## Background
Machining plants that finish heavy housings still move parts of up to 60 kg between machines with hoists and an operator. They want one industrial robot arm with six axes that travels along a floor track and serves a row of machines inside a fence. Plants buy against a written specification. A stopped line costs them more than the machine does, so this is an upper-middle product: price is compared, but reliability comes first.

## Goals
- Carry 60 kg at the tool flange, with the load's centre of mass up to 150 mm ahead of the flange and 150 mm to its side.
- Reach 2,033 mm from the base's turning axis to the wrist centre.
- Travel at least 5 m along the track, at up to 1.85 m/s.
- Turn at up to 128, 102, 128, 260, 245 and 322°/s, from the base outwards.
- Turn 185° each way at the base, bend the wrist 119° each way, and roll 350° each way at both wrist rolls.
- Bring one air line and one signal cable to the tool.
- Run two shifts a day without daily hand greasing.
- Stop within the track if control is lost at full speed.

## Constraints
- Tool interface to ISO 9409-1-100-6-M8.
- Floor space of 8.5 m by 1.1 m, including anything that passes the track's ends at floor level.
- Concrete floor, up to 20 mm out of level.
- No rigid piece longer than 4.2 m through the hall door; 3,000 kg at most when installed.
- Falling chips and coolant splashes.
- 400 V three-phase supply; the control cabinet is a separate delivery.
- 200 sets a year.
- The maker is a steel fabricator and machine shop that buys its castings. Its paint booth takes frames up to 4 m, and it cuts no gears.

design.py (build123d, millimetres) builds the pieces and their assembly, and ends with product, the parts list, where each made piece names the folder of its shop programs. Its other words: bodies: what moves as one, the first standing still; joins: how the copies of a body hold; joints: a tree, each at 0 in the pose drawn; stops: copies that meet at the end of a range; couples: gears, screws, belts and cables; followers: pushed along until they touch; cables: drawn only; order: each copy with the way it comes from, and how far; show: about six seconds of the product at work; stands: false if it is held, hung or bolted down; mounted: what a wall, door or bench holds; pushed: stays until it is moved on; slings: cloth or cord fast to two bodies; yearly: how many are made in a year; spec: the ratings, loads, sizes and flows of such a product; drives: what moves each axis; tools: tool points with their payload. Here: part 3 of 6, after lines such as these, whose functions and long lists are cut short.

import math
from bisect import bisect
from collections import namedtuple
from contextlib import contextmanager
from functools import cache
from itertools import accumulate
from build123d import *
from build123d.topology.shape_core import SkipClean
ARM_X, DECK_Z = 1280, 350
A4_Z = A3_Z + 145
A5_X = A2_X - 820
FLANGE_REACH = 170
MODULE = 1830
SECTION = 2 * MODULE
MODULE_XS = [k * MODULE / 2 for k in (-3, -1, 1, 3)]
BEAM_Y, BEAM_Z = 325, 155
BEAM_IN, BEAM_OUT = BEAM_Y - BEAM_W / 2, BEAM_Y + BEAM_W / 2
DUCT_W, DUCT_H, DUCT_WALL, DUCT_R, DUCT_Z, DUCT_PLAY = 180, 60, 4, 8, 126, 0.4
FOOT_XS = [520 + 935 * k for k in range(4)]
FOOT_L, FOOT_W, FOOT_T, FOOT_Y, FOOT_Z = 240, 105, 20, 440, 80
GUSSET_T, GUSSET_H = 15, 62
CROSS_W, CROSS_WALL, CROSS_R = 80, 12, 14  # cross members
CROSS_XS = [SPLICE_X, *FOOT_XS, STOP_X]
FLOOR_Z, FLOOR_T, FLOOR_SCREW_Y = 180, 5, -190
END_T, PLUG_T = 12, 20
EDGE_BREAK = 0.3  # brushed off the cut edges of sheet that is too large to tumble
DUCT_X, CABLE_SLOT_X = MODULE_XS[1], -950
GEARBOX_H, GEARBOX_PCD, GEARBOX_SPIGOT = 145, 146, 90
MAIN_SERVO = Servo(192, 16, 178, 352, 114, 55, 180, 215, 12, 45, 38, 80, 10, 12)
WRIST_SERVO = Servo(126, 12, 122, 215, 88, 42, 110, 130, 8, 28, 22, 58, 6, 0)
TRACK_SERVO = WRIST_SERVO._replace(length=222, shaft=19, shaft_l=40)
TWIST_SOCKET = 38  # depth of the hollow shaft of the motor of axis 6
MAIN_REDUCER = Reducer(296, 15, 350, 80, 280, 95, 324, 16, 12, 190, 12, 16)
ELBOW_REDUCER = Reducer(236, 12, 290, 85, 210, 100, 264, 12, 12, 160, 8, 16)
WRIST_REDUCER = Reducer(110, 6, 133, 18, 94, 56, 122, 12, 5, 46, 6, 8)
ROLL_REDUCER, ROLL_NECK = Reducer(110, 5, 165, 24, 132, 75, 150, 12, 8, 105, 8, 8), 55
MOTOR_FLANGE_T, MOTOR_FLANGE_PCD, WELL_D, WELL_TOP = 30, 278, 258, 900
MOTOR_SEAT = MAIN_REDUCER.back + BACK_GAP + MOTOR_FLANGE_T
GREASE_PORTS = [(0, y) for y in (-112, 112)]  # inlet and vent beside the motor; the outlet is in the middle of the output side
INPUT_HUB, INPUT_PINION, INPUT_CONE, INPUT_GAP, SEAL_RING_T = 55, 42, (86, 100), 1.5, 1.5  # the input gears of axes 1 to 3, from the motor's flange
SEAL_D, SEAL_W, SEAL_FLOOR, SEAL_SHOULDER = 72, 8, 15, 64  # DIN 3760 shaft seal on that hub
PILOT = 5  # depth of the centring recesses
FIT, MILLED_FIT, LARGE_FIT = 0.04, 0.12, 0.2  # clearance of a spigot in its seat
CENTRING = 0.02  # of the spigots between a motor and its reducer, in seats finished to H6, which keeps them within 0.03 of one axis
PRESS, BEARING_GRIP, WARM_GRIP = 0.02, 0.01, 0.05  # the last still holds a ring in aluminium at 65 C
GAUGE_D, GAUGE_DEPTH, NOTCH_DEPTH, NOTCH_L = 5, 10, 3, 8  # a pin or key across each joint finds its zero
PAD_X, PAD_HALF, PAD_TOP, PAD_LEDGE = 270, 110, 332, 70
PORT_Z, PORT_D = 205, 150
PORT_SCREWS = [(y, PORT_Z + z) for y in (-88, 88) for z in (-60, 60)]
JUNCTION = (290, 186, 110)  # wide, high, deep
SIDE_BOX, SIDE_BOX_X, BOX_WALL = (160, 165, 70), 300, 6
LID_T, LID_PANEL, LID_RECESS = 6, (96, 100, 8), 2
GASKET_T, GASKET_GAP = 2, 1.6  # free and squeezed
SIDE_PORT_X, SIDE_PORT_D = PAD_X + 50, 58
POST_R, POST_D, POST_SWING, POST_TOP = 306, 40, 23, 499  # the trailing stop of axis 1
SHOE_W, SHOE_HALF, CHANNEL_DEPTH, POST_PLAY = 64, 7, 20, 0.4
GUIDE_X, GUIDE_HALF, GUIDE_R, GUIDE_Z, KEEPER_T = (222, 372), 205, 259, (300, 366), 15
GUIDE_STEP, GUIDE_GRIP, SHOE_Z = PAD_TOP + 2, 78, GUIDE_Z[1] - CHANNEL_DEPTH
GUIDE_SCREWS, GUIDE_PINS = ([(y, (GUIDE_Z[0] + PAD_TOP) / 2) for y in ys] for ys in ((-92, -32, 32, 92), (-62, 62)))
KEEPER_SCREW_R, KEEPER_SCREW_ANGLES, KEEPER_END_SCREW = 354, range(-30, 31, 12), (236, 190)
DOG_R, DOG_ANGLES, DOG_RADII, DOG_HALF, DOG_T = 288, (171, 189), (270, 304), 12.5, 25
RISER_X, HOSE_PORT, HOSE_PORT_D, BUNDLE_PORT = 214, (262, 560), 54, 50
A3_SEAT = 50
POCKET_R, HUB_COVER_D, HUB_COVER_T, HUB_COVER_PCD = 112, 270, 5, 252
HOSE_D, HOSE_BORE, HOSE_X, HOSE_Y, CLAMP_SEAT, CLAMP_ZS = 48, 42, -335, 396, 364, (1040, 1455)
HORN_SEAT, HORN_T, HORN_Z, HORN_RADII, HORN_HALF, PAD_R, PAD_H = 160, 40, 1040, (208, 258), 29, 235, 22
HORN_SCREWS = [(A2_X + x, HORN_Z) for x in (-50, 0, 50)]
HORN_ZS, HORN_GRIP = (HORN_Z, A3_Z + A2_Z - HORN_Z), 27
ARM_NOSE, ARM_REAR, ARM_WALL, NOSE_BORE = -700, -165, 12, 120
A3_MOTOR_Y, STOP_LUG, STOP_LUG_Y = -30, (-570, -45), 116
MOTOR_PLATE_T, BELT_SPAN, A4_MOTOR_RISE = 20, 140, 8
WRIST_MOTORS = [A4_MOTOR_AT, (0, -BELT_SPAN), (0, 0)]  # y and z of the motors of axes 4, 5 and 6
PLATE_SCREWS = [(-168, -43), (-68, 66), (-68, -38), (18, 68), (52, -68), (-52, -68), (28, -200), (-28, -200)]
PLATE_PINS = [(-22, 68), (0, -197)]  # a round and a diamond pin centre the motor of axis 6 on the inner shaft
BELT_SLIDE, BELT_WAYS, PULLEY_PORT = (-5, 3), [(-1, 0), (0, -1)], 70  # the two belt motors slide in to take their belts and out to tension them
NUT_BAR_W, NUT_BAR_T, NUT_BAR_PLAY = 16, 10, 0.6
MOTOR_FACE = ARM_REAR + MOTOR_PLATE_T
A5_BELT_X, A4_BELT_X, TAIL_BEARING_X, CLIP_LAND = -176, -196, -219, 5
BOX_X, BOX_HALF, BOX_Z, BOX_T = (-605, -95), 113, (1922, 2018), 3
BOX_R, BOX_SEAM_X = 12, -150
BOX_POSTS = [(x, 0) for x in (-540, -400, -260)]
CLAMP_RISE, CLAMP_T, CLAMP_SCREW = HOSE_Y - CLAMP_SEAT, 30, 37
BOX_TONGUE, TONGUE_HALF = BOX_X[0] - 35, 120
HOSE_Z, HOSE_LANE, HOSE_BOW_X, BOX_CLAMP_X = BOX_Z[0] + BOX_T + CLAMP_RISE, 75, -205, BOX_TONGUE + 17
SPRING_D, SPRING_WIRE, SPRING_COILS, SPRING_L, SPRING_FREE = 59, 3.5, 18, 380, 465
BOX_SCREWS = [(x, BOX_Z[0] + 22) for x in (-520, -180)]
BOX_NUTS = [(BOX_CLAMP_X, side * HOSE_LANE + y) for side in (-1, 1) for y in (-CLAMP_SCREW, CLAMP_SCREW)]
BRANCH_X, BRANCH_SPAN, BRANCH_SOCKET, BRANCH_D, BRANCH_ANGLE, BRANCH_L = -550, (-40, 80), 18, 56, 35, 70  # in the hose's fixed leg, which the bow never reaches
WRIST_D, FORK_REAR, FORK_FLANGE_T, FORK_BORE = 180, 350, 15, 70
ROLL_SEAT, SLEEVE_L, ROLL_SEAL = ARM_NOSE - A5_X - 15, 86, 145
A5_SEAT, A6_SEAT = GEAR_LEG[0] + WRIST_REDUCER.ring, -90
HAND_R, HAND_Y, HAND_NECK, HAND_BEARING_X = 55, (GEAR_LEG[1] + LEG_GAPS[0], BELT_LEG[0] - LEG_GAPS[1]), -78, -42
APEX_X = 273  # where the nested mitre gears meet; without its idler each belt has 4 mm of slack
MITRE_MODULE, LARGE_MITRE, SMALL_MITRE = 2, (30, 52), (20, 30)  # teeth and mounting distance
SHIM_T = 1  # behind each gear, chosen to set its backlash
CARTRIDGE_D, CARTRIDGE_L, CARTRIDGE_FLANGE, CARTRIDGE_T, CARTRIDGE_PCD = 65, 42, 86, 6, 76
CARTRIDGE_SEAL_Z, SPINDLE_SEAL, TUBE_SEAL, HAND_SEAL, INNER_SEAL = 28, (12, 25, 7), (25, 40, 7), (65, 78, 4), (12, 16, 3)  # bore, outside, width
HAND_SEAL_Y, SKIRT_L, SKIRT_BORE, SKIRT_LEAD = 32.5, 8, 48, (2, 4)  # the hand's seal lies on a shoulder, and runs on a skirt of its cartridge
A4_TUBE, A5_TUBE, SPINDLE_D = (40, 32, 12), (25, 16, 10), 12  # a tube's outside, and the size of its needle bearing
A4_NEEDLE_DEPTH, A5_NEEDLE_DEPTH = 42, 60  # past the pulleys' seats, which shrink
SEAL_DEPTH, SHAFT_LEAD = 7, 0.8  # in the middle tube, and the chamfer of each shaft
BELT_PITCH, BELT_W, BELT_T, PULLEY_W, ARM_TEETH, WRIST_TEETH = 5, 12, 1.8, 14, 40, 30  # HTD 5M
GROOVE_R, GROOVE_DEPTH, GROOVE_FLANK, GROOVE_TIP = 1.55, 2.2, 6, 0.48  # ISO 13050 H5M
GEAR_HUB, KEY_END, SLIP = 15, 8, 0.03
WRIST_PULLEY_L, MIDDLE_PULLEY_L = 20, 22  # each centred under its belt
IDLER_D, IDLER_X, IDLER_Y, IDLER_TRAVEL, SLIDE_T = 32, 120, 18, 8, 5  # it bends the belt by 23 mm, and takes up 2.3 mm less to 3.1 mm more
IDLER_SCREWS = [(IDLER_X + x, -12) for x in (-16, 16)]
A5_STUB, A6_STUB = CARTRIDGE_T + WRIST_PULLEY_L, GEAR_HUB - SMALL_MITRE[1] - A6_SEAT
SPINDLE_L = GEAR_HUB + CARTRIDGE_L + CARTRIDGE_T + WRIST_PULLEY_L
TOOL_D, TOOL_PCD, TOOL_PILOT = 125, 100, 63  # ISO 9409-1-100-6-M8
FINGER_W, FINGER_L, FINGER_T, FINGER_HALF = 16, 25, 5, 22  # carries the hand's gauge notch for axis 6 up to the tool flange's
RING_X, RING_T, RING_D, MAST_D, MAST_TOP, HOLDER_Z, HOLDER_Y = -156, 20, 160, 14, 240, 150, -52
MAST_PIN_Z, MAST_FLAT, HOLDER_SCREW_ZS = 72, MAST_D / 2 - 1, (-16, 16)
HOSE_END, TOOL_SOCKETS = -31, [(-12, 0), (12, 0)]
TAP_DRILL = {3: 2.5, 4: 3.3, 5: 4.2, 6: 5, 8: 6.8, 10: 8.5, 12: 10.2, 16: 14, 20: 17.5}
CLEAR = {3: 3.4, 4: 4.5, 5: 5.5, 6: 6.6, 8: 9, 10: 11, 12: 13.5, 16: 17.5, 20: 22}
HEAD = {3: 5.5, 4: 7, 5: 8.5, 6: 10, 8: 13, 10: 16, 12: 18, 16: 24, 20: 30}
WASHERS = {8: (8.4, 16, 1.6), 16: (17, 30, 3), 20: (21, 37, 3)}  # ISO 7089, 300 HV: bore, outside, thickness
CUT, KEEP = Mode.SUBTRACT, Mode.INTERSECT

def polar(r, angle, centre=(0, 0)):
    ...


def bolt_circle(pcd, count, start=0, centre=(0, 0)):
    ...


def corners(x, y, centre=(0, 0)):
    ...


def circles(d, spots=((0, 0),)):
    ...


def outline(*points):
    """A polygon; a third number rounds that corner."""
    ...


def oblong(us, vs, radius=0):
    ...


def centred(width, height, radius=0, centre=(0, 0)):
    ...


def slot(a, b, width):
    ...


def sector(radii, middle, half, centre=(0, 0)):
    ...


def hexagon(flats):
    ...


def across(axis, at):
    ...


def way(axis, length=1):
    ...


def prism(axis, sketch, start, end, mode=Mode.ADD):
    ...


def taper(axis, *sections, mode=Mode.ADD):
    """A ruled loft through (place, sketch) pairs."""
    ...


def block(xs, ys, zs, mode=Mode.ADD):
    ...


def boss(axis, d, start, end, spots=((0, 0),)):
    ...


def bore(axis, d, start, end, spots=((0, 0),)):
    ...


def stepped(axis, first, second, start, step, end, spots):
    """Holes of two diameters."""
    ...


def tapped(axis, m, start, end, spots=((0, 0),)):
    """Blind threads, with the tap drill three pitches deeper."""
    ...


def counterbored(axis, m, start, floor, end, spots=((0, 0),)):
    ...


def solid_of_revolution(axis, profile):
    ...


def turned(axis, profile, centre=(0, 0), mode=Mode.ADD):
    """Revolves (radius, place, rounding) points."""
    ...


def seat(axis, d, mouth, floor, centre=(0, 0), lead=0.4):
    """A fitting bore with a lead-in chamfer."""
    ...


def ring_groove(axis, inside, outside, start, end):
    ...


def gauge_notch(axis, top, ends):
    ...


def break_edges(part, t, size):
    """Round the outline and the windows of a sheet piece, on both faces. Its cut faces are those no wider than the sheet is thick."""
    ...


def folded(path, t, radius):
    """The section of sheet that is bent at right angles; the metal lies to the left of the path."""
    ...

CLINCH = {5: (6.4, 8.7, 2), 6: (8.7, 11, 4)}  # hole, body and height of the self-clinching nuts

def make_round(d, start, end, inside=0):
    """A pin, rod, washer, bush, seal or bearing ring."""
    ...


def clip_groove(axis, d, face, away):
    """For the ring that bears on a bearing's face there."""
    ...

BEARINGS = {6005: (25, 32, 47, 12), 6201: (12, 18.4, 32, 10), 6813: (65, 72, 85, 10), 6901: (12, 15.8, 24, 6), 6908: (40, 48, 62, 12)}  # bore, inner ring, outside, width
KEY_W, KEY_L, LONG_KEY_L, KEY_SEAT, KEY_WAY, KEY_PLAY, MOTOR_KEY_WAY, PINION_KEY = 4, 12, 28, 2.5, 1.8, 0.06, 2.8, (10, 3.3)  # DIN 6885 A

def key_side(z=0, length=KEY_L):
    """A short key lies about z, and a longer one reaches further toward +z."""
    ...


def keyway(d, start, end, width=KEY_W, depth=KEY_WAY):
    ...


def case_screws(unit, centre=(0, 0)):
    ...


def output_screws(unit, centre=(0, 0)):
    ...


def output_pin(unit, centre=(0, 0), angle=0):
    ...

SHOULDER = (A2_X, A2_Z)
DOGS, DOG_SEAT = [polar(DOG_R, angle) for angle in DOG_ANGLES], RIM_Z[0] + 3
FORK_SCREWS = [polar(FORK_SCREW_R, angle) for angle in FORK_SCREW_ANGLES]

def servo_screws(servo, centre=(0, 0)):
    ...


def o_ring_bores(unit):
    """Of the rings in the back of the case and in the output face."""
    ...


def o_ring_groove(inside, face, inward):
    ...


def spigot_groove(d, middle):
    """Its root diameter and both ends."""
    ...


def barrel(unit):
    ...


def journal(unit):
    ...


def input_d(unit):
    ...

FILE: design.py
def make_reducer_output(unit):
    with BuildPart() as part:
        boss("z", journal(unit) - FIT, PILOT + 0.05, unit.length - 15)
        boss("z", unit.output - (LARGE_FIT if unit.case_m > 8 else FIT), unit.length - 15, unit.length)
        chamfer(part.edges().group_by(Axis.Z)[-1], 0.8)
        bore("z", input_d(unit) + 0.06, 0, unit.length - (40 if unit.case_m > 8 else 20))
        bore("z", unit.out_m, unit.length - 2 * unit.out_m, unit.length, output_screws(unit))
        if unit is ROLL_REDUCER:
            bore("z", 36, 0, unit.length)
        if unit.case_m > 8:
            bore("z", INPUT_PINION + 2 * INPUT_GAP, 0, unit.length)  # the grease passes the gears and leaves here
            bore("z", 10, unit.length - 14, unit.length, output_pin(unit))
            o_ring_groove(o_ring_bores(unit)[1], unit.length, -1)
    return part.part


def input_gear(length):
    """Drawn against the shoulder of its motor, whose flange is z = 0. Its cone leads the seal's lip on to the ground hub."""
    servo, (hub, stem) = MAIN_SERVO, INPUT_CONE
    with BuildPart() as part:
        turned("z", [(0, PILOT), (INPUT_HUB / 2, PILOT), (INPUT_HUB / 2, hub, 4), (INPUT_PINION / 2, stem), (INPUT_PINION / 2, length - 1), (INPUT_PINION / 2 - 1, length), (0, length)])
        seat("z", servo.shaft, PILOT, servo.shaft_l + 1)
        keyway(servo.shaft, PILOT, servo.shaft_l + 1, servo.key, MOTOR_KEY_WAY)
        counterbored("z", servo.thread, length, stem, PILOT)
    return part.part


def make_main_input():
    return input_gear(MOTOR_SEAT + MAIN_REDUCER.length - 20)


def make_elbow_input():
    return input_gear(A3_SEAT - A3_MOTOR_Y + ELBOW_REDUCER.length - 20)


def make_gearbox_input():
    """Takes the keyed shaft of a motor whose flange is z = 0."""
    servo = TRACK_SERVO
    with BuildPart() as part:
        boss("z", 40, 8, GEARBOX_H - 90.1)
        bore("z", servo.shaft, 0, servo.shaft_l)
        keyway(servo.shaft, 0, servo.shaft_l, servo.key, MOTOR_KEY_WAY)
    return part.part


def make_hollow_input():
    with BuildPart() as part:
        boss("z", ROLL_NECK, -ROLL_REDUCER.back, 2 * PILOT)
        boss("z", input_d(ROLL_REDUCER), PILOT + 0.05, ROLL_REDUCER.length - 20.1)
        bore("z", A4_TUBE[0] + SLIP, -ROLL_REDUCER.back, ROLL_REDUCER.length)
        keyway(A4_TUBE[0], -ROLL_REDUCER.back, ROLL_REDUCER.length)
    return part.part


def make_wrist_input(stub, *collars):
    """With a keyed stub that ends so far behind the seat; a collar is a diameter and its end."""
    with BuildPart() as part:
        boss("z", input_d(WRIST_REDUCER), 1 - WRIST_REDUCER.back, WRIST_REDUCER.length - 20.1)
        for d, end in ((SPINDLE_D, stub), *collars):
            boss("z", d + BEARING_GRIP, -end, 0)
        chamfer(part.edges().group_by(Axis.Z)[0], SHAFT_LEAD)
        key_seat(SPINDLE_D, KEY_END - stub)
    return part.part


def make_twist_input():
    return make_wrist_input(A6_STUB, (25, A6_STUB - GEAR_HUB - SHIM_T), (30, HAND_BEARING_X - 12 - A6_SEAT))


def make_motor_flange():
    """Closes the grease room of axes 1 and 2; the motor stands on z = 0."""
    servo, r = MAIN_SERVO, (MAIN_REDUCER.spigot - CENTRING) / 2
    with BuildPart() as part:
        boss("z", 2 * r, 0, MOTOR_FLANGE_T)
        chamfer(part.edges().filter_by(GeomType.CIRCLE), 1)
        seat("z", servo.spigot, 0, PILOT)
        seat("z", SEAL_D, PILOT, SEAL_FLOOR)
        bore("z", SEAL_SHOULDER, 0, MOTOR_FLANGE_T)
        bore("z", 240, MOTOR_FLANGE_T - 2, MOTOR_FLANGE_T)
        stepped("z", 8, TAP_DRILL[8], 0, 12, MOTOR_FLANGE_T, GREASE_PORTS)
        tapped("z", servo.screw, 0, 18, servo_screws(servo))
        counterbored("z", 6, MOTOR_FLANGE_T, 22, 0, bolt_circle(MOTOR_FLANGE_PCD, 2))
    return part.part


# ---- Connection boxes and the stop of axis 1

JUNCTION_LID_SCREWS = corners(JUNCTION[0] / 2 - 13, JUNCTION[1] / 2 - 13)
SIDE_LID_SCREWS = corners(SIDE_BOX[0] / 2 - 11, SIDE_BOX[1] / 2 - 11)
SIDE_PORT = (SIDE_PORT_X - SIDE_BOX_X, 0)
SIDE_BOX_SCREWS = corners(24, 40, SIDE_PORT)
BOARD, BOARD_T, BOARD_HOLES, SPACER_H = (116, 124), 1.6, corners(50, 56), 20
RESOLVER_SOCKETS, SUPPLY_SOCKET = [(14 * (k - 3), 40 + 14 * (k % 2)) for k in range(7)], (32, -52)
BOARD_PORT, BOARD_PORT_D = (28, -4), 26  # the leads come up through the board and arch over into their sockets
JUNCTION_EARTH, PANEL_EARTH, BOX_EARTH, LID_EARTH = (-20, -58), (104, 0), (-40, 0), (-10, -63)
PLUGS, HOOD_L, PANEL_T = [(y, 0) for y in (60, -60, 0)], 62, 4  # power, data, and the tool's air and signals
PLUG_CUTOUT, PLUG_SCREWS = (35, 112), corners(16, 65)  # EN 175301-801 housing, size 24 B


def box_room(width, height, lug):
    """The inside of a cast box, with a lug left in each corner."""
    u, v = width / 2, height / 2
    quarter = [(u, v - lug, 5), (u - lug, v - lug, 8), (u - lug, v, 5)]
    return outline(*[(i * x, j * y, r) for i, j in ((1, 1), (-1, 1), (-1, -1), (1, -1)) for x, y, r in quarter[:: i * j]])


def junction_room():
    width, height, depth = JUNCTION
    return (10, box_room(width - 30, height - 30, 14)), (depth + 3, box_room(width - 22, height - 22, 14))


def make_junction_box():
    """x runs back from the pad of the base."""
    width, height, depth = JUNCTION
    with BuildPart() as part:
        prism("x", centred(width, height), 0, depth)
        taper("x", *junction_room(), mode=CUT)
        bore("x", BUNDLE_PORT, 0, 12)
        bore("x", CLEAR[8], 0, 12, [(y, z - PORT_Z) for y, z in PORT_SCREWS])
        tapped("x", 6, depth, depth - 12, JUNCTION_LID_SCREWS)
        bore("y", SIDE_PORT_D, -width, width, [(SIDE_PORT_X - PAD_X, 0)])
        bore("y", 6, -width, width, [(x + SIDE_BOX_X - PAD_X, z) for x, z in SIDE_BOX_SCREWS])
        bore("x", 5, 0, 12, [JUNCTION_EARTH])
    return part.part


def make_connector_plate():
    with BuildPart() as part:
        prism("x", centred(JUNCTION[0] - 4, JUNCTION[1] - 4, 6), 0, PANEL_T)
        bore("x", CLEAR[6], 0, PANEL_T, JUNCTION_LID_SCREWS)
        bore("x", 5, 0, PANEL_T, [PANEL_EARTH])
        for y, z in PLUGS:
            prism("x", centred(*PLUG_CUTOUT, 3, (y, z)), 0, PANEL_T, CUT)
            bore("x", 4, 0, PANEL_T, [(y + u, z + v) for u, v in PLUG_SCREWS])
    return part.part


def make_connector():
    """A keyed rectangular industrial socket with its hood."""
    with BuildPart() as part:
        prism("x", centred(43, 140, 4), 0, 5)
        prism("x", centred(43, 120, 6), 5, HOOD_L)
        prism("x", centred(34, 111, 3), -20, 0)
        bore("x", CLEAR[4], 0, 5, PLUG_SCREWS)
    return part.part

def side_box_room():
    width, height, depth = SIDE_BOX
    return [(z, box_room(width - 2 * BOX_WALL - lean, height - 2 * BOX_WALL - lean, 13.5)) for z, lean in ((BOX_WALL + 2, 5), (depth + 3, 0))]


def side_box_skin(stock=0):
    """Stands on z = 0."""
    width, height, depth = SIDE_BOX
    lean = 4 * stock / depth
    with BuildPart() as part:
        taper("z", (-stock, centred(width - 4 - lean, height - 4 - lean, 6)), (depth + stock, centred(width + lean, height + lean, 6)))
    return part.part


def make_side_box():
    with BuildPart() as part:
        add(side_box_skin())
        taper("z", *side_box_room(), mode=CUT)
        bore("z", SIDE_PORT_D, 0, BOX_WALL + 2, [SIDE_PORT])
        bore("z", 5, 0, BOX_WALL + 2, [BOX_EARTH])
        bore("z", CLEAR[6], 0, BOX_WALL + 2, SIDE_BOX_SCREWS)
        bore("z", 3, 0, BOX_WALL + 2, BOARD_HOLES)
        tapped("z", 5, SIDE_BOX[2], SIDE_BOX[2] - 12, SIDE_LID_SCREWS)
    return part.part


def lid_outline():
    return centred(SIDE_BOX[0] - 2, SIDE_BOX[1] - 2, 5)


def make_side_box_lid():
    with BuildPart() as part:
        prism("z", lid_outline(), 0, LID_T)
        prism("z", centred(*LID_PANEL), LID_T - LID_RECESS, LID_T, CUT)
        bore("z", CLEAR[5], 0, LID_T, SIDE_LID_SCREWS)
        bore("z", 5, 0, LID_T, [LID_EARTH])
    return part.part


def gasket(outside, opening, m, spots):
    with BuildPart() as part:
        prism("z", outside - opening, 0, GASKET_T)
        bore("z", CLEAR[m], 0, GASKET_T, spots)
    return part.part


def make_lid_gasket():
    return gasket(lid_outline(), side_box_room()[1][1], 5, SIDE_LID_SCREWS)


def make_panel_gasket():
    return gasket(centred(JUNCTION[0] - 4, JUNCTION[1] - 4, 6), junction_room()[1][1], 6, JUNCTION_LID_SCREWS)


def make_port_gasket():
    return gasket(centred(76, 100, 8, SIDE_PORT), circles(SIDE_PORT_D, [SIDE_PORT]), 6, SIDE_BOX_SCREWS)


def board_blank(port, d):
    prism("z", centred(*BOARD), 0, BOARD_T)
    bore("z", 3.2, 0, BOARD_T, BOARD_HOLES)
    bore("z", d, 0, BOARD_T, [port])


def make_board():
    with BuildPart() as part:
        board_blank(BOARD_PORT, BOARD_PORT_D)
    return part.part


def make_terminal_strip():
    # Each lead ends at one of its two rows; the single cores aren't drawn
    with BuildPart() as part:
        board_blank(SIDE_PORT, SIDE_PORT_D - 2)
        prism("z", centred(SIDE_PORT_D + 2, SIDE_PORT_D, 6, SIDE_PORT), 0, BOARD_T, CUT)
        for side in (-1, 1):
            block((-44, 44), sorted((side * SIDE_PORT_D / 2, side * 54)), (BOARD_T, 26))
    return part.part


def make_board_spacer():
    with BuildPart() as part:
        prism("z", hexagon(5.5), 0, SPACER_H)
        boss("z", 3, -6, 0)
        bore("z", 3, SPACER_H - 8, SPACER_H)
    return part.part


def post_track(width, half, centre=(0, 0)):
    with BuildSketch() as sketch:
        with BuildLine() as arc:
            CenterArc(centre, POST_R, -half, 2 * half)
        SlotArc(arc.wire(), width)
    return sketch.sketch


def guide_plan():
    return oblong(GUIDE_X, (-GUIDE_HALF, GUIDE_HALF)) - circles(2 * GUIDE_R)


def shoe_channel():
    return post_track(SHOE_W + POST_PLAY, POST_SWING + SHOE_HALF)


KEEPER_SCREWS = [polar(KEEPER_SCREW_R, angle) for angle in KEEPER_SCREW_ANGLES] + corners(*KEEPER_END_SCREW)[2:]


def make_stop_guide():
    """Dowelled and bolted to the base. The post's shoe slides in its greased channel and stops against the ends."""
    low, high = GUIDE_Z
    with BuildPart() as part:
        prism("z", guide_plan(), low, high)
        block((GUIDE_X[0], PAD_X), (-GUIDE_HALF, GUIDE_HALF), (low, GUIDE_STEP), CUT)
        prism("z", shoe_channel(), SHOE_Z, high, CUT)
        counterbored("x", 16, GUIDE_X[1], PAD_X + GUIDE_GRIP, PAD_X, GUIDE_SCREWS)
        bore("x", 16, PAD_X, PAD_X + 25, GUIDE_PINS)
        tapped("z", 12, high, high - 23, KEEPER_SCREWS)
    return part.part


def make_stop_keeper(edge=EDGE_BREAK):
    with BuildPart() as part:
        prism("z", guide_plan() - post_track(POST_D + 7, POST_SWING), 0, KEEPER_T)
        bore("z", CLEAR[12], 0, KEEPER_T, KEEPER_SCREWS)
        break_edges(part, KEEPER_T, edge)
    return part.part


def make_stop_dog():
    with BuildPart() as part:
        prism("z", sector(DOG_RADII, 180, DOG_HALF), -DOG_T, 0)
        bore("z", CLEAR[16], -DOG_T, 0, DOGS)
    return part.part


POST_L, SHOE_T = POST_TOP - SHOE_Z, CHANNEL_DEPTH - POST_PLAY
POST_PROFILE = [(POST_D / 2 + 3, SHOE_T), (POST_D / 2, SHOE_T + 30), (POST_D / 2, POST_L - 30), (15, POST_L - 30), (15, POST_L - 1), (14, POST_L), (0, POST_L)]


def make_stop_post():
    """Its shoe is as long as the post is high, so that it slides without cocking."""
    with BuildPart() as part:
        prism("z", post_track(SHOE_W, SHOE_HALF, (-POST_R, 0)), 0, SHOE_T)
        turned("z", [(0, SHOE_T), *POST_PROFILE])
    return part.part


# ---- Fittings of the link arm and the arm


def make_hub_cover():
    with BuildPart() as part:
        boss("z", HUB_COVER_D, 0, HUB_COVER_T)
        bore("z", CLEAR[5], 0, HUB_COVER_T, bolt_circle(HUB_COVER_PCD, 4, 45))
    return part.part


def pad_seat(side):
    angle = 90 + side * HORN_HALF
    (x, z), (u, w) = polar(PAD_R, angle, SHOULDER), polar(side, angle + 90)
    return Location(Plane((x, HORN_SEAT - HORN_T / 2, z), x_dir=(0, 1, 0), z_dir=(u, 0, w)))


def make_buffer_horn():
    """Carries two pads, above the shoulder and again under the elbow."""
    hole = solid_of_revolution("z", [(0, 0), (4, 0), (4, -13), (TAP_DRILL[8] / 2, -13), (TAP_DRILL[8] / 2, -17), (0, -17)])
    with BuildPart() as part:
        prism("y", sector(HORN_RADII, 90, HORN_HALF, SHOULDER), HORN_SEAT - HORN_T, HORN_SEAT)
        counterbored("y", 12, HORN_SEAT - HORN_T, HORN_SEAT - HORN_GRIP, HORN_SEAT, HORN_SCREWS)
        add([pad_seat(side) * hole for side in (-1, 1)], mode=CUT)
    return part.part


def make_stop_pad():
    with BuildPart() as part:
        turned("z", [(0, -10), (4, -10), (4, 0), (21, 0), (20, PAD_H, 6), (0, PAD_H)])
    return part.part


def hose_block(d):
    with BuildPart() as part:
        prism("x", outline((-44, 0), (44, 0), (44, 18), (28, 18), (31, 2 * CLAMP_RISE, 28), (-31, 2 * CLAMP_RISE, 28), (-28, 18), (-44, 18)), -CLAMP_T / 2, CLAMP_T / 2)
        bore("x", d, -CLAMP_T, CLAMP_T, [(0, CLAMP_RISE)])
        bore("z", CLEAR[6], 0, 18, [(0, -CLAMP_SCREW), (0, CLAMP_SCREW)])
    return part.part


def make_hose_clamp():
    return hose_block(HOSE_D)


def make_spring_abutment():
    return hose_block(HOSE_D + 2)


def make_conduit():
    """The length of corrugated hose that lies in the retraction box."""
    with BuildPart() as part:
        with BuildLine() as path:
            for x, y in ((BOX_TONGUE, -HOSE_LANE), (BRANCH_X + BRANCH_SPAN[1] - BRANCH_SOCKET, HOSE_LANE)):
                Line((x, y), (HOSE_BOW_X, y))
            CenterArc((HOSE_BOW_X, 0), HOSE_LANE, -90, 180)
        with BuildSketch(Plane((BOX_TONGUE, -HOSE_LANE, 0), z_dir=(1, 0, 0))):
            Circle(HOSE_D / 2)
            Circle(HOSE_BORE / 2, mode=CUT)
        sweep(path=path.wire())
    return part.part


def make_hose_branch():
    """The tool's lines run straight through it, and the motor leads turn down through the floor."""
    u, w = polar(1, -BRANCH_ANGLE)
    spout = Plane((0, 0, 0), x_dir=(0, 1, 0), z_dir=(u, 0, w))
    with BuildPart() as part:
        boss("x", BRANCH_D, *BRANCH_SPAN)
        extrude(spout * circles(HOSE_D + 2), BRANCH_L)
        extrude(spout * circles(HOSE_BORE), BRANCH_L, mode=CUT)
        bore("x", HOSE_BORE + 2, *BRANCH_SPAN)
        for end in BRANCH_SPAN:
            bore("x", HOSE_D, end, end - math.copysign(BRANCH_SOCKET, end))
    return part.part


def make_return_spring():
    return make_round(SPRING_D, 0, SPRING_L, SPRING_D - 2 * SPRING_WIRE)


def make_box_floor(edge=EDGE_BREAK):
    half, low = BOX_HALF - BOX_T, BOX_Z[0]
    with BuildPart() as part:
        prism("x", folded([(-half, low + 32), (-half, low), (half, low), (half, low + 32)], BOX_T, BOX_T), BOX_X[0], BOX_X[1] - BOX_R)
        prism("z", oblong((BOX_TONGUE, BOX_X[0] - BOX_T), (-TONGUE_HALF, TONGUE_HALF), 3), low, low + BOX_T)
        block((BOX_TONGUE, BOX_X[0]), (3 * BOX_T - half, half - 3 * BOX_T), (low, low + BOX_T))
        bore("z", CLEAR[10], low, low + BOX_T, BOX_POSTS)
        bore("z", CLINCH[6][0], low, low + BOX_T, BOX_NUTS)
        prism("z", oblong((BRANCH_X - 4, BRANCH_X + 130), (HOSE_LANE - 25.5, HOSE_LANE + 25.5), 16), low, low + BOX_T, CUT)  # for the hose branch
        bore("y", CLINCH[5][0], -BOX_HALF, BOX_HALF, BOX_SCREWS)
        break_edges(part, BOX_T, edge)
    return part.part


def make_box_hood(edge=EDGE_BREAK):
    low, high = BOX_Z
    with BuildPart() as part:
        prism("x", folded([(BOX_HALF, low), (BOX_HALF, high), (-BOX_HALF, high), (-BOX_HALF, low)], BOX_T, BOX_T), BOX_X[0], BOX_SEAM_X)
        block((BOX_SEAM_X, BOX_SEAM_X + BOX_T), (3 * BOX_T - BOX_HALF, BOX_HALF - 3 * BOX_T), (high - BOX_T, high))  # between two bend reliefs, which the weld closes
        prism("z", outline((BOX_SEAM_X + BOX_T, -BOX_HALF), (BOX_X[1], -BOX_HALF, BOX_R), (BOX_X[1], BOX_HALF, BOX_R), (BOX_SEAM_X + BOX_T, BOX_HALF)), high - BOX_T, high)
        bore("y", CLEAR[5], -BOX_HALF, BOX_HALF, BOX_SCREWS)
        break_edges(part, BOX_T, edge)
    return part.part


def make_box_end():
    low, high = BOX_Z
    with BuildPart() as part:
        prism("z", folded([(BOX_SEAM_X, -BOX_HALF), (BOX_X[1], -BOX_HALF), (BOX_X[1], BOX_HALF), (BOX_SEAM_X, BOX_HALF)], BOX_T, BOX_R - BOX_T), low, high - BOX_T)
    return part.part


MOTOR_SCREW = polar(WRIST_SERVO.pcd / 2, 45)[0]


def slid(k, spot, reach=0):
    """Where a spot of that belt motor lies at both ends of its slide."""
    return [(spot[0] + BELT_WAYS[k][0] * step, spot[1] + BELT_WAYS[k][1] * step) for step in (BELT_SLIDE[0] - reach, BELT_SLIDE[1] + reach)]


def nut_bars(k):
    (y, z), (u, w) = WRIST_MOTORS[k], BELT_WAYS[k]
    return [(y + side * w * MOTOR_SCREW, z + side * u * MOTOR_SCREW) for side in (-1, 1)]


def belt_motor_slots(width, spots=lambda k: [WRIST_MOTORS[k]], reach=0):
    with BuildSketch() as sketch:
        add([slot(*slid(k, spot, reach), width) for k in range(2) for spot in spots(k)])
    return sketch.sketch


def nut_bar_pockets():
    return belt_motor_slots(NUT_BAR_W + NUT_BAR_PLAY, nut_bars, MOTOR_SCREW)


def motor_screw_slots():
    return belt_motor_slots(CLEAR[8], lambda k: servo_screws(WRIST_SERVO, WRIST_MOTORS[k]))


def make_motor_plate():
    with BuildPart() as part:
        prism("x", outline((66, 84, 24), (-205, 88, 24), (-205, -54, 24), (-68, -54, 12), (-68, -210, 24), (66, -210, 24)), 0, MOTOR_PLATE_T)
        bore("x", PULLEY_PORT, 0, MOTOR_PLATE_T)
        seat("x", WRIST_SERVO.spigot, MOTOR_PLATE_T, MOTOR_PLATE_T - PILOT)
        bore("x", 8, 0, MOTOR_PLATE_T, servo_screws(WRIST_SERVO))
        prism("x", belt_motor_slots(PULLEY_PORT), 0, MOTOR_PLATE_T, CUT)
        prism("x", belt_motor_slots(WRIST_SERVO.spigot + LARGE_FIT), MOTOR_PLATE_T - PILOT, MOTOR_PLATE_T, CUT)
        prism("x", motor_screw_slots(), 0, MOTOR_PLATE_T, CUT)
        prism("x", nut_bar_pockets(), 0, NUT_BAR_T + NUT_BAR_PLAY, CUT)
        bore("x", 8, 0, 13, PLATE_PINS)
        counterbored("x", 8, MOTOR_PLATE_T, 11, 0, PLATE_SCREWS)
    return part.part


def make_nut_bar():
    ends = [(-MOTOR_SCREW, 0), (MOTOR_SCREW, 0)]
    with BuildPart() as part:
        prism("z", slot(*ends, NUT_BAR_W), 0, NUT_BAR_T)
        bore("z", 8, 0, NUT_BAR_T, ends)
    return part.part


# ---- Wrist drive: three shafts in one another, belts, mitre gears

A4_TUBE_X = (A5_X + ROLL_SEAT - 40, A4_BELT_X + PULLEY_W / 2)
A5_TUBE_X = (A5_X + APEX_X + LARGE_MITRE[1] - GEAR_HUB, A5_BELT_X + MIDDLE_PULLEY_L / 2)
A6_SHAFT_X = (A5_X + APEX_X + SMALL_MITRE[1] - GEAR_HUB, MOTOR_FACE - PILOT + TWIST_SOCKET - 3)


def key_seat(d, z, length=KEY_L):
    prism("x", key_side(z, length), d / 2 - KEY_SEAT, d, CUT)


def keyed_shaft(length, d, clip=0, inside=0, depths=(), rear_key=KEY_L):
    """Its front end is at +z, and a retaining ring sits so far behind that. A tube has seats of those depths."""
    with BuildPart() as part:
        boss("z", d + BEARING_GRIP, 0, length)
        chamfer(part.edges().filter_by(GeomType.CIRCLE), SHAFT_LEAD)
        key_seat(d, KEY_END, rear_key)
        key_seat(d, length - KEY_END)
        if clip:
            clip_groove("z", d, length - clip, 1 if clip > length / 2 else -1)
        if inside:
            bore("z", inside - 1, 0, length)
            seat("z", inside, 0, depths[0])
            seat("z", inside, length, length - depths[1])
    return part.part


OUTER_CLIP, MIDDLE_CLIP, INNER_CLIP = TAIL_BEARING_X - 12 - A4_TUBE_X[0], GEAR_HUB + 12, A5_TUBE_X[0] - A6_SHAFT_X[0]
OUTER_SHAFT = (A4_TUBE[0], OUTER_CLIP, A4_TUBE[1], (A4_NEEDLE_DEPTH, A4_TUBE[2]))
MIDDLE_SHAFT = (A5_TUBE[0], MIDDLE_CLIP, A5_TUBE[1], (A5_NEEDLE_DEPTH, SEAL_DEPTH))


def make_outer_shaft():
    return keyed_shaft(A4_TUBE_X[1] - A4_TUBE_X[0], *OUTER_SHAFT)


def make_middle_shaft():
    return keyed_shaft(A5_TUBE_X[1] - A5_TUBE_X[0], *MIDDLE_SHAFT)


def make_inner_shaft():
    """Located beside its gear, and free to grow in its motor."""
    return keyed_shaft(A6_SHAFT_X[1] - A6_SHAFT_X[0], SPINDLE_D, INNER_CLIP, rear_key=LONG_KEY_L)


def make_spindle():
    return keyed_shaft(SPINDLE_L, SPINDLE_D)


def pulley_r(teeth):
    return teeth * BELT_PITCH / math.tau - 0.57


def pulley_groove(teeth, offset=0):
    """Half of the groove at +x, that far off the metal: the start of its tip's arc, both ends of its flank, and its root."""
    r, normal = pulley_r(teeth), 90 + GROOVE_FLANK
    root = (r - GROOVE_DEPTH + GROOVE_R, 0)
    angle = GROOVE_FLANK + math.degrees(math.asin((GROOVE_R + GROOVE_TIP + polar(root[0], normal)[0]) / (r - GROOVE_TIP)))
    return polar(r + offset, angle), polar(-GROOVE_TIP - offset, normal, polar(r - GROOVE_TIP, angle)), polar(GROOVE_R - offset, normal, root), polar(offset - GROOVE_R, 0, root)


def groove_sketch(teeth):
    rim, crest, foot, root = pulley_groove(teeth)
    with BuildSketch() as sketch:
        with BuildLine():
            Polyline((rim[0] + 1, 0), (rim[0] + 1, rim[1]), rim)
            RadiusArc(rim, crest, GROOVE_TIP)
            Line(crest, foot)
            RadiusArc(foot, root, -GROOVE_R)
            mirror(about=Plane.XZ)
        make_face()
    return sketch.sketch


def shrink_bore(shaft):
    """Ground to 0.1% under its shaft; the hub is heated and slips on by hand."""
    if shaft == SPINDLE_D:  # a spindle is already that much over its size, for its bearings
        return shaft
    return shaft - round(shaft / 1000, 2)


def pulley(teeth, hub, span, shaft, key=(KEY_W, KEY_WAY), nose=0):
    """Teeth about z = 0, with the flange toward +z; the two flanges of a belt are opposed. It is shrunk on over its key, along its whole span."""
    r, low, high = pulley_r(teeth), -PULLEY_W / 2, PULLEY_W / 2
    start, end = span
    with BuildPart() as part:
        boss("z", 2 * r, low, high)
        boss("z", 2 * r + 5, high, high + 2)
        boss("z", hub, start, end - 3 * bool(nose))
        if nose:
            boss("z", nose, high, end)
        for mouth in span:
            seat("z", shrink_bore(shaft), mouth, 0)
        keyway(shaft, start, end, *key)
        with BuildSketch():
            with PolarLocations(0, teeth):
                add(groove_sketch(teeth))
        extrude(amount=high, both=True, mode=CUT)
        turned("z", [(r - 1, low), (r + 1, low), (r + 1, low + 2)], mode=CUT)  # leads the belt on
    return part.part


def make_outer_pulley():
    return pulley(ARM_TEETH, 54, (-PULLEY_W / 2, A4_BELT_X - TAIL_BEARING_X), A4_TUBE[0], nose=47)


def make_middle_pulley():
    return pulley(ARM_TEETH, 41, (-MIDDLE_PULLEY_L / 2, MIDDLE_PULLEY_L / 2), A5_TUBE[0])


def motor_pulley(belt_x):
    return pulley(ARM_TEETH, 40, (-PULLEY_W / 2, MOTOR_FACE - PILOT - belt_x), WRIST_SERVO.shaft, (WRIST_SERVO.key, MOTOR_KEY_WAY))


def make_long_motor_pulley():
    return motor_pulley(A4_BELT_X)


def make_short_motor_pulley():
    return motor_pulley(A5_BELT_X)


def make_wrist_pulley():
    return pulley(WRIST_TEETH, 18, (-WRIST_PULLEY_L / 2, WRIST_PULLEY_L / 2), SPINDLE_D)


def make_arm_belt():
    with BuildPart() as part:
        prism("z", slot((0, 0), (BELT_SPAN, 0), 2 * (pulley_r(ARM_TEETH) + BELT_T)), -BELT_W / 2, BELT_W / 2)
        prism("z", slot((0, 0), (BELT_SPAN, 0), 2 * pulley_r(ARM_TEETH) + 0.04), -BELT_W, BELT_W, CUT)
    return part.part


def wrist_belt_line(out):
    """Round both pulleys and under the idler, that far out from the pulleys' rims."""
    r, reach = pulley_r(WRIST_TEETH) + out, pulley_r(WRIST_TEETH) + BELT_T + IDLER_D / 2
    front, rear, idler = (0, 0), (APEX_X, 0), (IDLER_X, IDLER_Y)
    a, b = (math.degrees(math.atan2(IDLER_Y, IDLER_X - at[0]) + side * math.acos(reach / math.dist(at, idler))) for at, side in ((front, 1), (rear, -1)))
    with BuildSketch() as sketch:
        with BuildLine():
            ThreePointArc(polar(r, a), (-r, 0), (0, -r))
            Line((0, -r), (APEX_X, -r))
            ThreePointArc((APEX_X, -r), (APEX_X + r, 0), polar(r, b, rear))
            for at, angle in ((front, a), (rear, b)):
                Line(polar(r, angle, at), polar(r - reach, angle, idler))
            ThreePointArc(*[polar(r - reach, angle, idler) for angle in (a, 90, b)])
        make_face()
    return sketch.sketch


def make_wrist_belt():
    with BuildPart() as part:
        prism("z", wrist_belt_line(BELT_T) - wrist_belt_line(0.02), -BELT_W / 2, BELT_W / 2)
    return part.part


def make_idler_slide():
    with BuildPart() as part:
        prism("z", oblong((IDLER_X - 24, IDLER_X + 24), (-27.5, IDLER_Y + 8), 4), 0, SLIDE_T)
        bore("z", 5, 0, SLIDE_T, [(IDLER_X, IDLER_Y)])
        for x, y in IDLER_SCREWS:
            prism("z", slot((x, y - IDLER_TRAVEL), (x, y + IDLER_TRAVEL), CLEAR[5]), 0, SLIDE_T, CUT)
    return part.part


def make_idler_axle():
    with BuildPart() as part:
        turned("z", [(0, -SLIDE_T), (2.5, -SLIDE_T), (2.5, 0), (7, 0), (7, 3.5), (4, 3.5), (4, 18.5), (7, 18.5), (7, 19.4), (0, 19.4)])
        prism("z", hexagon(4), 15, 20, CUT)
    return part.part


def make_idler_wheel():
    return make_round(IDLER_D, -7.4, 7.4, 8 + FIT)


def make_mitre_gear(gear, shaft):
    """Straight teeth; the apex is the origin, the hub lies toward +z and a gap at +x."""
    teeth, back = gear
    r, m, s = teeth * MITRE_MODULE / 2, MITRE_MODULE, math.sqrt(0.5)
    inner, virtual = 1 - 8.5 * s / r, r / s

    def cone(height, scale=1):
        return (r + height * s) * scale, (r - height * s) * scale

    def half_gap(height):
        roll, angle = math.acos(min(virtual * math.cos(math.radians(20)) / (virtual + height), 1)), math.radians(20)
        return ((math.pi * m / 4 + 0.1) / virtual + math.tan(roll) - roll - math.tan(angle) + angle) * (virtual + height)

    heights = [m * k for k in (-1.25, -0.6, 0, 0.5, 1.15)]
    gap = [Vector(cone(h - half_gap(h) ** 2 / 2 / virtual)[0], side * half_gap(h), cone(h - half_gap(h) ** 2 / 2 / virtual)[1]) for side in (-1, 1) for h in heights[::side]]
    small, large = ([point * scale for point in gap] for scale in (inner - 0.05, 1.05))
    walls = [[small[k - 1], small[k], large[k], large[k - 1]] for k in range(len(gap))]
    cutter = Solid(Shell([Face(Wire.make_polygon(points)) for points in (small, large, *walls)]))
    heel, toe, hub = cone(-1.8 * m), cone(-1.8 * m, inner), shaft / 2 + 5.5
    with BuildPart() as part:
        turned("z", [(0, toe[1]), toe, cone(m, inner), cone(m), heel, (hub, heel[1] + 1), (hub, back - 1), (shaft / 2 + 3, back - 1), (shaft / 2 + 3, back), (0, back)])
        with PolarLocations(0, teeth):
            add(cutter, mode=CUT)
        if shaft == SPINDLE_D:
            seat("z", shaft - PRESS, back, 0)
        else:  # a lip and the tube's end hold the inner shaft's bearing between them
            seat("z", shaft - PRESS, back, back - GEAR_HUB)
            stepped("z", BEARINGS[6901][2], 21, back, back - GEAR_HUB - BEARINGS[6901][3], 0, [(0, 0)])
            bore("z", shaft, 0, SMALL_MITRE[1] - 0.5)
        keyway(shaft, 0, back)
    return part.part


def make_cartridge():
    """Carries a cross spindle in two bearings, and keeps the oil from the belt; the inner end is z = 0."""
    r, end, hole = (CARTRIDGE_D - FIT) / 2, CARTRIDGE_L + CARTRIDGE_T, SPINDLE_SEAL[1] / 2
    root, *ends = spigot_groove(CARTRIDGE_D, CARTRIDGE_SEAL_Z)
    with BuildPart() as part:
        turned("z", [(hole, 0), (26, 0), (26, 2), (r - 0.6, 2), (r, 2.6), (r, CARTRIDGE_L), (CARTRIDGE_FLANGE / 2, CARTRIDGE_L), (CARTRIDGE_FLANGE / 2, end), (hole, end)])
        seat("z", 32 - BEARING_GRIP, 0, 10 + SHIM_T)
        seat("z", 32 - BEARING_GRIP, end, end - 10)
        ring_groove("z", root, CARTRIDGE_D, *ends)
        bore("z", CLEAR[5], CARTRIDGE_L, end, bolt_circle(CARTRIDGE_PCD, 4))
    return part.part


def make_hand_cartridge():
    """Its skirt leads the seal's lip on, and gives it 6 mm of land to spare."""
    r, (lead, ramp) = (CARTRIDGE_D - FIT) / 2, SKIRT_LEAD
    with BuildPart() as part:
        add(make_cartridge())
        turned("z", [(SKIRT_BORE / 2, -SKIRT_L), (r - lead, -SKIRT_L), (r, ramp - SKIRT_L), (r, SKIRT_L), (SKIRT_BORE / 2, SKIRT_L)])
    return part.part


SLEEVE_NOTCH = ((0, SLEEVE_L - NOTCH_L), (0, SLEEVE_L))
ROLL_RIM, ROLL_FACE = SLEEVE_L + 1 - ROLL_REDUCER.length, ROLL_SEAT - ROLL_REDUCER.length - FORK_REAR
ROLL_BEARING, ROLL_O_RING = ROLL_FACE + FORK_REAR - APEX_X - LARGE_MITRE[1], ROLL_FACE + 10
ROLL_NOTCH, TOOL_NOTCH = ((0, ROLL_RIM), (0, ROLL_RIM + NOTCH_L)), ((0, -12), (0, NOTCH_L - 12))


def make_wrist_sleeve():
    """Round the reducer of axis 4, whose seat is z = 0."""
    unit, back = ROLL_REDUCER, ROLL_SEAT + A5_X - ARM_NOSE
    with BuildPart() as part:
        turned("z", [(0, back - 6), (NOSE_BORE / 2 - 0.6, back - 6), ((NOSE_BORE - MILLED_FIT) / 2, back - 5.4), ((NOSE_BORE - MILLED_FIT) / 2, back), (WRIST_D / 2 - 1, back), (WRIST_D / 2, back + 1), (WRIST_D / 2, SLEEVE_L - 1), (WRIST_D / 2 - 1, SLEEVE_L), (0, SLEEVE_L)])
        seat("z", unit.d, SLEEVE_L, 0)
        seat("z", unit.spigot, 0, back - 6)
        bore("z", CLEAR[unit.case_m], back, 0, case_screws(unit))
        gauge_notch("y", WRIST_D / 2, SLEEVE_NOTCH)
    return part.part


def make_roll_flange():
    """Between the reducer of axis 4, whose output face is z = 0, and the fork."""
    unit, r, hole, nose = ROLL_REDUCER, (FORK_BORE - FIT) / 2, TUBE_SEAL[1] / 2, ROLL_BEARING + CLIP_LAND
    root, *ends = spigot_groove(FORK_BORE, ROLL_O_RING)
    with BuildPart() as part:
        turned("z", [(hole, -4), (ROLL_SEAL / 2 - 1, -4), (ROLL_SEAL / 2, -2), (ROLL_SEAL / 2, ROLL_RIM), (WRIST_D / 2, ROLL_RIM), (WRIST_D / 2, ROLL_FACE), (r, ROLL_FACE), (r, nose - 0.6), (r - 0.6, nose), (hole, nose)])
        seat("z", unit.output, -4, 0)
        seat("z", 47 - BEARING_GRIP, nose, ROLL_BEARING - 12)
        clip_groove("z", 47, ROLL_BEARING, 1)
        ring_groove("z", root, FORK_BORE, *ends)
        counterbored("z", unit.out_m, ROLL_FACE, ROLL_FACE - 12, 0, output_screws(unit))
        bore("z", 8, ROLL_RIM, ROLL_FACE, FORK_SCREWS)
        gauge_notch("y", WRIST_D / 2, ROLL_NOTCH)
    return part.part


TOOL_T = FLANGE_REACH + A6_SEAT - WRIST_REDUCER.length


def make_tool_flange():
    unit, r = WRIST_REDUCER, TOOL_D / 2
    with BuildPart() as part:
        turned("z", [(0, -12), (r - 1, -12), (r, -11), (r, TOOL_T - 1), (r - 1, TOOL_T), (0, TOOL_T)])
        seat("z", unit.output, -12, 0)
        seat("z", TOOL_PILOT, TOOL_T, TOOL_T - 6)
        bore("z", 25, 0, TOOL_T)
        counterbored("z", unit.out_m, TOOL_T - 6, 8, 0, output_screws(unit))
        tapped("z", 8, TOOL_T, TOOL_T - 14, bolt_circle(TOOL_PCD, 6))
        bore("z", 8, TOOL_T, TOOL_T - 10, [polar(TOOL_PCD / 2, 90)])
        gauge_notch("y", r, TOOL_NOTCH)
    return part.part


FINGER_SCREWS, FINGER_NOTCH = case_screws(WRIST_REDUCER)[2:4], ((0, WRIST_REDUCER.spigot / 2 - 2), (0, WRIST_REDUCER.d / 2 + 2))


def make_gauge_finger():
    """Stands on the ring of the reducer of axis 6, under its two top screws."""
    foot = sector((barrel(WRIST_REDUCER) / 2 + 0.5, WRIST_REDUCER.d / 2), 90, FINGER_HALF)
    with BuildPart() as part:
        prism("z", foot, 0, FINGER_T)
        prism("z", foot & centred(FINGER_W, 2 * WRIST_REDUCER.d), 0, FINGER_L)
        prism("z", slot(*FINGER_NOTCH, GAUGE_D), FINGER_L - NOTCH_L, FINGER_L, CUT)
        bore("z", CLEAR[5], 0, FINGER_T, FINGER_SCREWS)
    return part.part


def make_holder_ring():
    """A slit collar on the tool flange."""
    r = RING_D / 2
    with BuildPart() as part:
        boss("x", RING_D, -RING_T / 2, RING_T / 2)
        prism("x", oblong((r - 10, r + 14), (-14, 14), 3), -RING_T / 2, RING_T / 2)
        fillet([edge for edge in part.edges().filter_by(Axis.X) if abs(abs(edge.center().Z) - 14) < 0.01 and edge.center().Y < r], 5)
        bore("x", TOOL_D, -RING_T, RING_T)
        block((-RING_T, RING_T), (0, RING_D), (-1, 1), CUT)
        bore("z", CLEAR[6], 0, 14, [(0, r + 6)])
        bore("z", HEAD[6] + 2, 12, 30, [(0, r + 6)])
        bore("z", 6, -14, 0, [(0, r + 6)])
        bore("z", MAST_D - PRESS, TOOL_D / 2 - 2, r)
        bore("x", 4, -RING_T, RING_T, [(0, MAST_PIN_Z)])
    return part.part


def make_mast():
    with BuildPart() as part:
        boss("z", MAST_D, TOOL_D / 2 + 1, MAST_TOP)
        block((-MAST_D, MAST_D), (MAST_FLAT, MAST_D), (HOLDER_Z - 30, MAST_TOP), CUT)
        bore("x", 4, -MAST_D, MAST_D, [(0, MAST_PIN_Z)])
    return part.part


def make_hose_holder():
    with BuildPart() as part:
        prism("x", outline((14, -32, 4), (14, 32, 4), (HOLDER_Y - 32, 32, 30), (HOLDER_Y - 32, -32, 30)), -14, 14)
        bore("x", HOSE_D + 4, -14, 14, [(HOLDER_Y, 0)])
        bore("z", MAST_D + 0.1, -32, 32)
        bore("y", 8, 0, 14, [(0, z) for z in HOLDER_SCREW_ZS])
    return part.part


def make_hose_end():
    """Its slit neck snaps behind the holder, and its face carries the tool's air coupling and socket."""
    neck = HOSE_D / 2 + 1.9
    with BuildPart() as part:
        turned("x", [(HOSE_D / 2, 20), (neck - 0.5, 20), (neck + 0.7, 15), (neck + 0.7, 14.3), (neck, 14.3), (neck, -14), (33, -14), (33, -36, 6), (0, -36), (0, HOSE_END), (HOSE_D / 2, HOSE_END)])
        prism("x", circles(18, TOOL_SOCKETS) - circles(11, TOOL_SOCKETS), -36, -42)
        for slit in (centred(3, 2 * HOSE_D), centred(2 * HOSE_D, 3)):
            prism("x", slit, -8, 20, CUT)
    return part.part


# ---- Assembly, step by step: each copy's place and body, its way in, and what joins it

PLACES, BODIES, JOINS, JOINTS, COUPLES, ORDER = {}, {"bed": []}, [], [], [], []
STEPS = [ORDER]
X, Y, Z = Vector(1, 0, 0), Vector(0, 1, 0), Vector(0, 0, 1)
BED, ROBOT = Location(), Pos(ARM_X, 0, DECK_Z)

FOREARM = ROBOT * Pos(0, 0, A4_Z)
WRIST = FOREARM * Pos(A5_X, 0, 0)
SIDES, FLIP = [Rot(0, 0, 0), Rot(0, 0, 180)], Rot(180, 0, 0)


def frame(origin, z, x=None):
    return Location(Plane(origin, x_dir=x or (Y if abs(z.X) else X), z_dir=z))


def toward(place, direction=Z):
    """A direction of that frame, in the product's."""
    return (place * Pos(direction)).position - place.position


def spot_at(place, *point):
    return [round(v, 3) for v in (place * Pos(*point)).position]


def place(name, body, *places):
    names = [f"{name}-{len(PLACES.get(name, [])) + k + 1}" for k in range(len(places))]
    PLACES.setdefault(name, []).extend(places)
    BODIES.setdefault(body, []).extend(names)
    return names


def put(names, source=Z, travel=100, **how):
    STEPS[-1].append({"put": names, **(how or ({"from": [round(v, 6) for v in source], "travel": travel} if STEPS[-1] else {}))})
    return names


def join(kind, names, others):
    """Each copy with the one other, or the lists pair by pair."""
    JOINS.extend([name, other, kind] for name, other in zip(names, others * len(names)))
    return names


@contextmanager
def aside(name, source=Z, travel=200, **how):
    """A group that is built on the bench and then goes in as one."""
    STEPS.append([])
    yield
    steps = STEPS.pop()
    STEPS[-1].append({"group": name, "steps": steps})
    put([f"@{name}"], source, travel, **how)


def screws(m, length, body, places, axis, at, spots, deep=10, **how):
    """Cap screws whose heads bear at that place along the axis, on its "+" or "-" side."""
    out = way(axis[1], 1 if axis[0] == "+" else -1)
    heads = [frame(across(axis[1], at).from_local_coords(spot), out) for spot in spots]
    return put(place(f"Screw M{m}x{length}", body, *[where * head for where in places for head in heads]), toward(places[0], out), length + deep, **how)


def washered_screws(m, length, body, where, axis, at, spots, deep=30):
    """With washers that bear at that place."""
    sign = 1 if axis[0] == "+" else -1
    out = way(axis[1], sign)
    put(place(f"Washer M{m}", body, *[where * frame(across(axis[1], at).from_local_coords(spot), out) for spot in spots]), toward(where, out), deep)
    screws(m, length, body, [where], axis, at + sign * WASHERS[m][2], spots, deep)


def hinge(name, on, where, moves=None, **more):
    JOINTS.append({"name": name, "type": "hinge", "on": on, "moves": moves or name, "at": spot_at(where, 0, 0, 0), "axis": [round(v, 6) for v in toward(where)], **more})


def couple(follows, drive, between, **how):
    COUPLES.append({"follows": follows, "drive": drive, "between": between, **how})


def bearing(size, inner_body, outer_body, where, source):
    inner, outer = place(f"Bearing {size} inner", inner_body, where), place(f"Bearing {size} outer", outer_body, where)
    put(inner + outer, source, 30)
    return inner, outer


def key(body, where, d, shaft, name="Key"):
    return join("press", put(place(name, body, where * Pos(d / 2 - KEY_SEAT, 0, 0)), toward(where, X), 6), shaft)


def pin_pair(d, length, body, holder, where, axis, start, spots):
    """A round pin and a diamond pin, so that the distance of the holes may scatter."""
    first, second = (across(axis, start).from_local_coords(spot) for spot in spots)
    places = [where * frame(point, way(axis), way(axis).cross(second - first)) for point in (first, second)]
    join("press", put(place(f"Dowel {d}x{length}", body, places[0]) + place(f"Diamond pin {d}x{length}", body, places[1]), way(axis), length), holder)


def weld_section(end):
    """One half of the bed, welded from the near beam across to the far one."""
    near = put(place("Long beam", "bed", Pos(end * MODULE, -BEAM_Y, BEAM_Z) * SIDES[1]))
    cross = join("weld", put(place("Cross member", "bed", *[Pos(end * x, 0, FLOOR_Z - FLOOR_T - CROSS_W / 2) for x in CROSS_XS])), near)
    if end > 0:
        far = put(place("Long beam", "bed", Pos(MODULE, BEAM_Y, BEAM_Z)), Y) * 2
    else:
        far = put(place("Duct beam", "bed", Pos(DUCT_X, BEAM_Y, BEAM_Z)), Y)
        far = far + join("weld", put(place("Short beam", "bed", Pos(MODULE_XS[0], BEAM_Y, BEAM_Z)), Y), far)
        join("weld", put(place("Cable duct", "bed", Pos(DUCT_X, BEAM_Y, DUCT_Z)), Y, 150), far[:1])
    join("weld", cross, [far[x > MODULE] for x in CROSS_XS])
    for side, turn, beams in ((1, SIDES[0], far), (-1, SIDES[1], near * 2)):
        join("weld", put(place("Beam plug", "bed", Pos(end * (SECTION - PLUG_T / 2), side * BEAM_Y, BEAM_Z) * turn), X * end), beams[1:])
        feet, under = [Pos(end * x, 0, FOOT_Z) * turn for x in FOOT_XS], [beams[x > MODULE] for x in FOOT_XS]
        plates = join("weld", put(place("Foot plate", "bed", *[foot * Pos(0, FOOT_Y, 0) for foot in feet]), Y * side), under)
        for x in (GUSSET_T - FOOT_L, FOOT_L - GUSSET_T):
            join("weld", join("weld", put(place("Gusset", "bed", *[foot * Pos(x / 2, BEAM_OUT, FOOT_T) for foot in feet]), Y * side), plates), under)
        for k in range(2):
            join("weld", put(place("Rail seat" if side > 0 else "Rack seat", "bed", Pos(end * (k + 0.5) * MODULE, 0, 0))), [beams[k]])
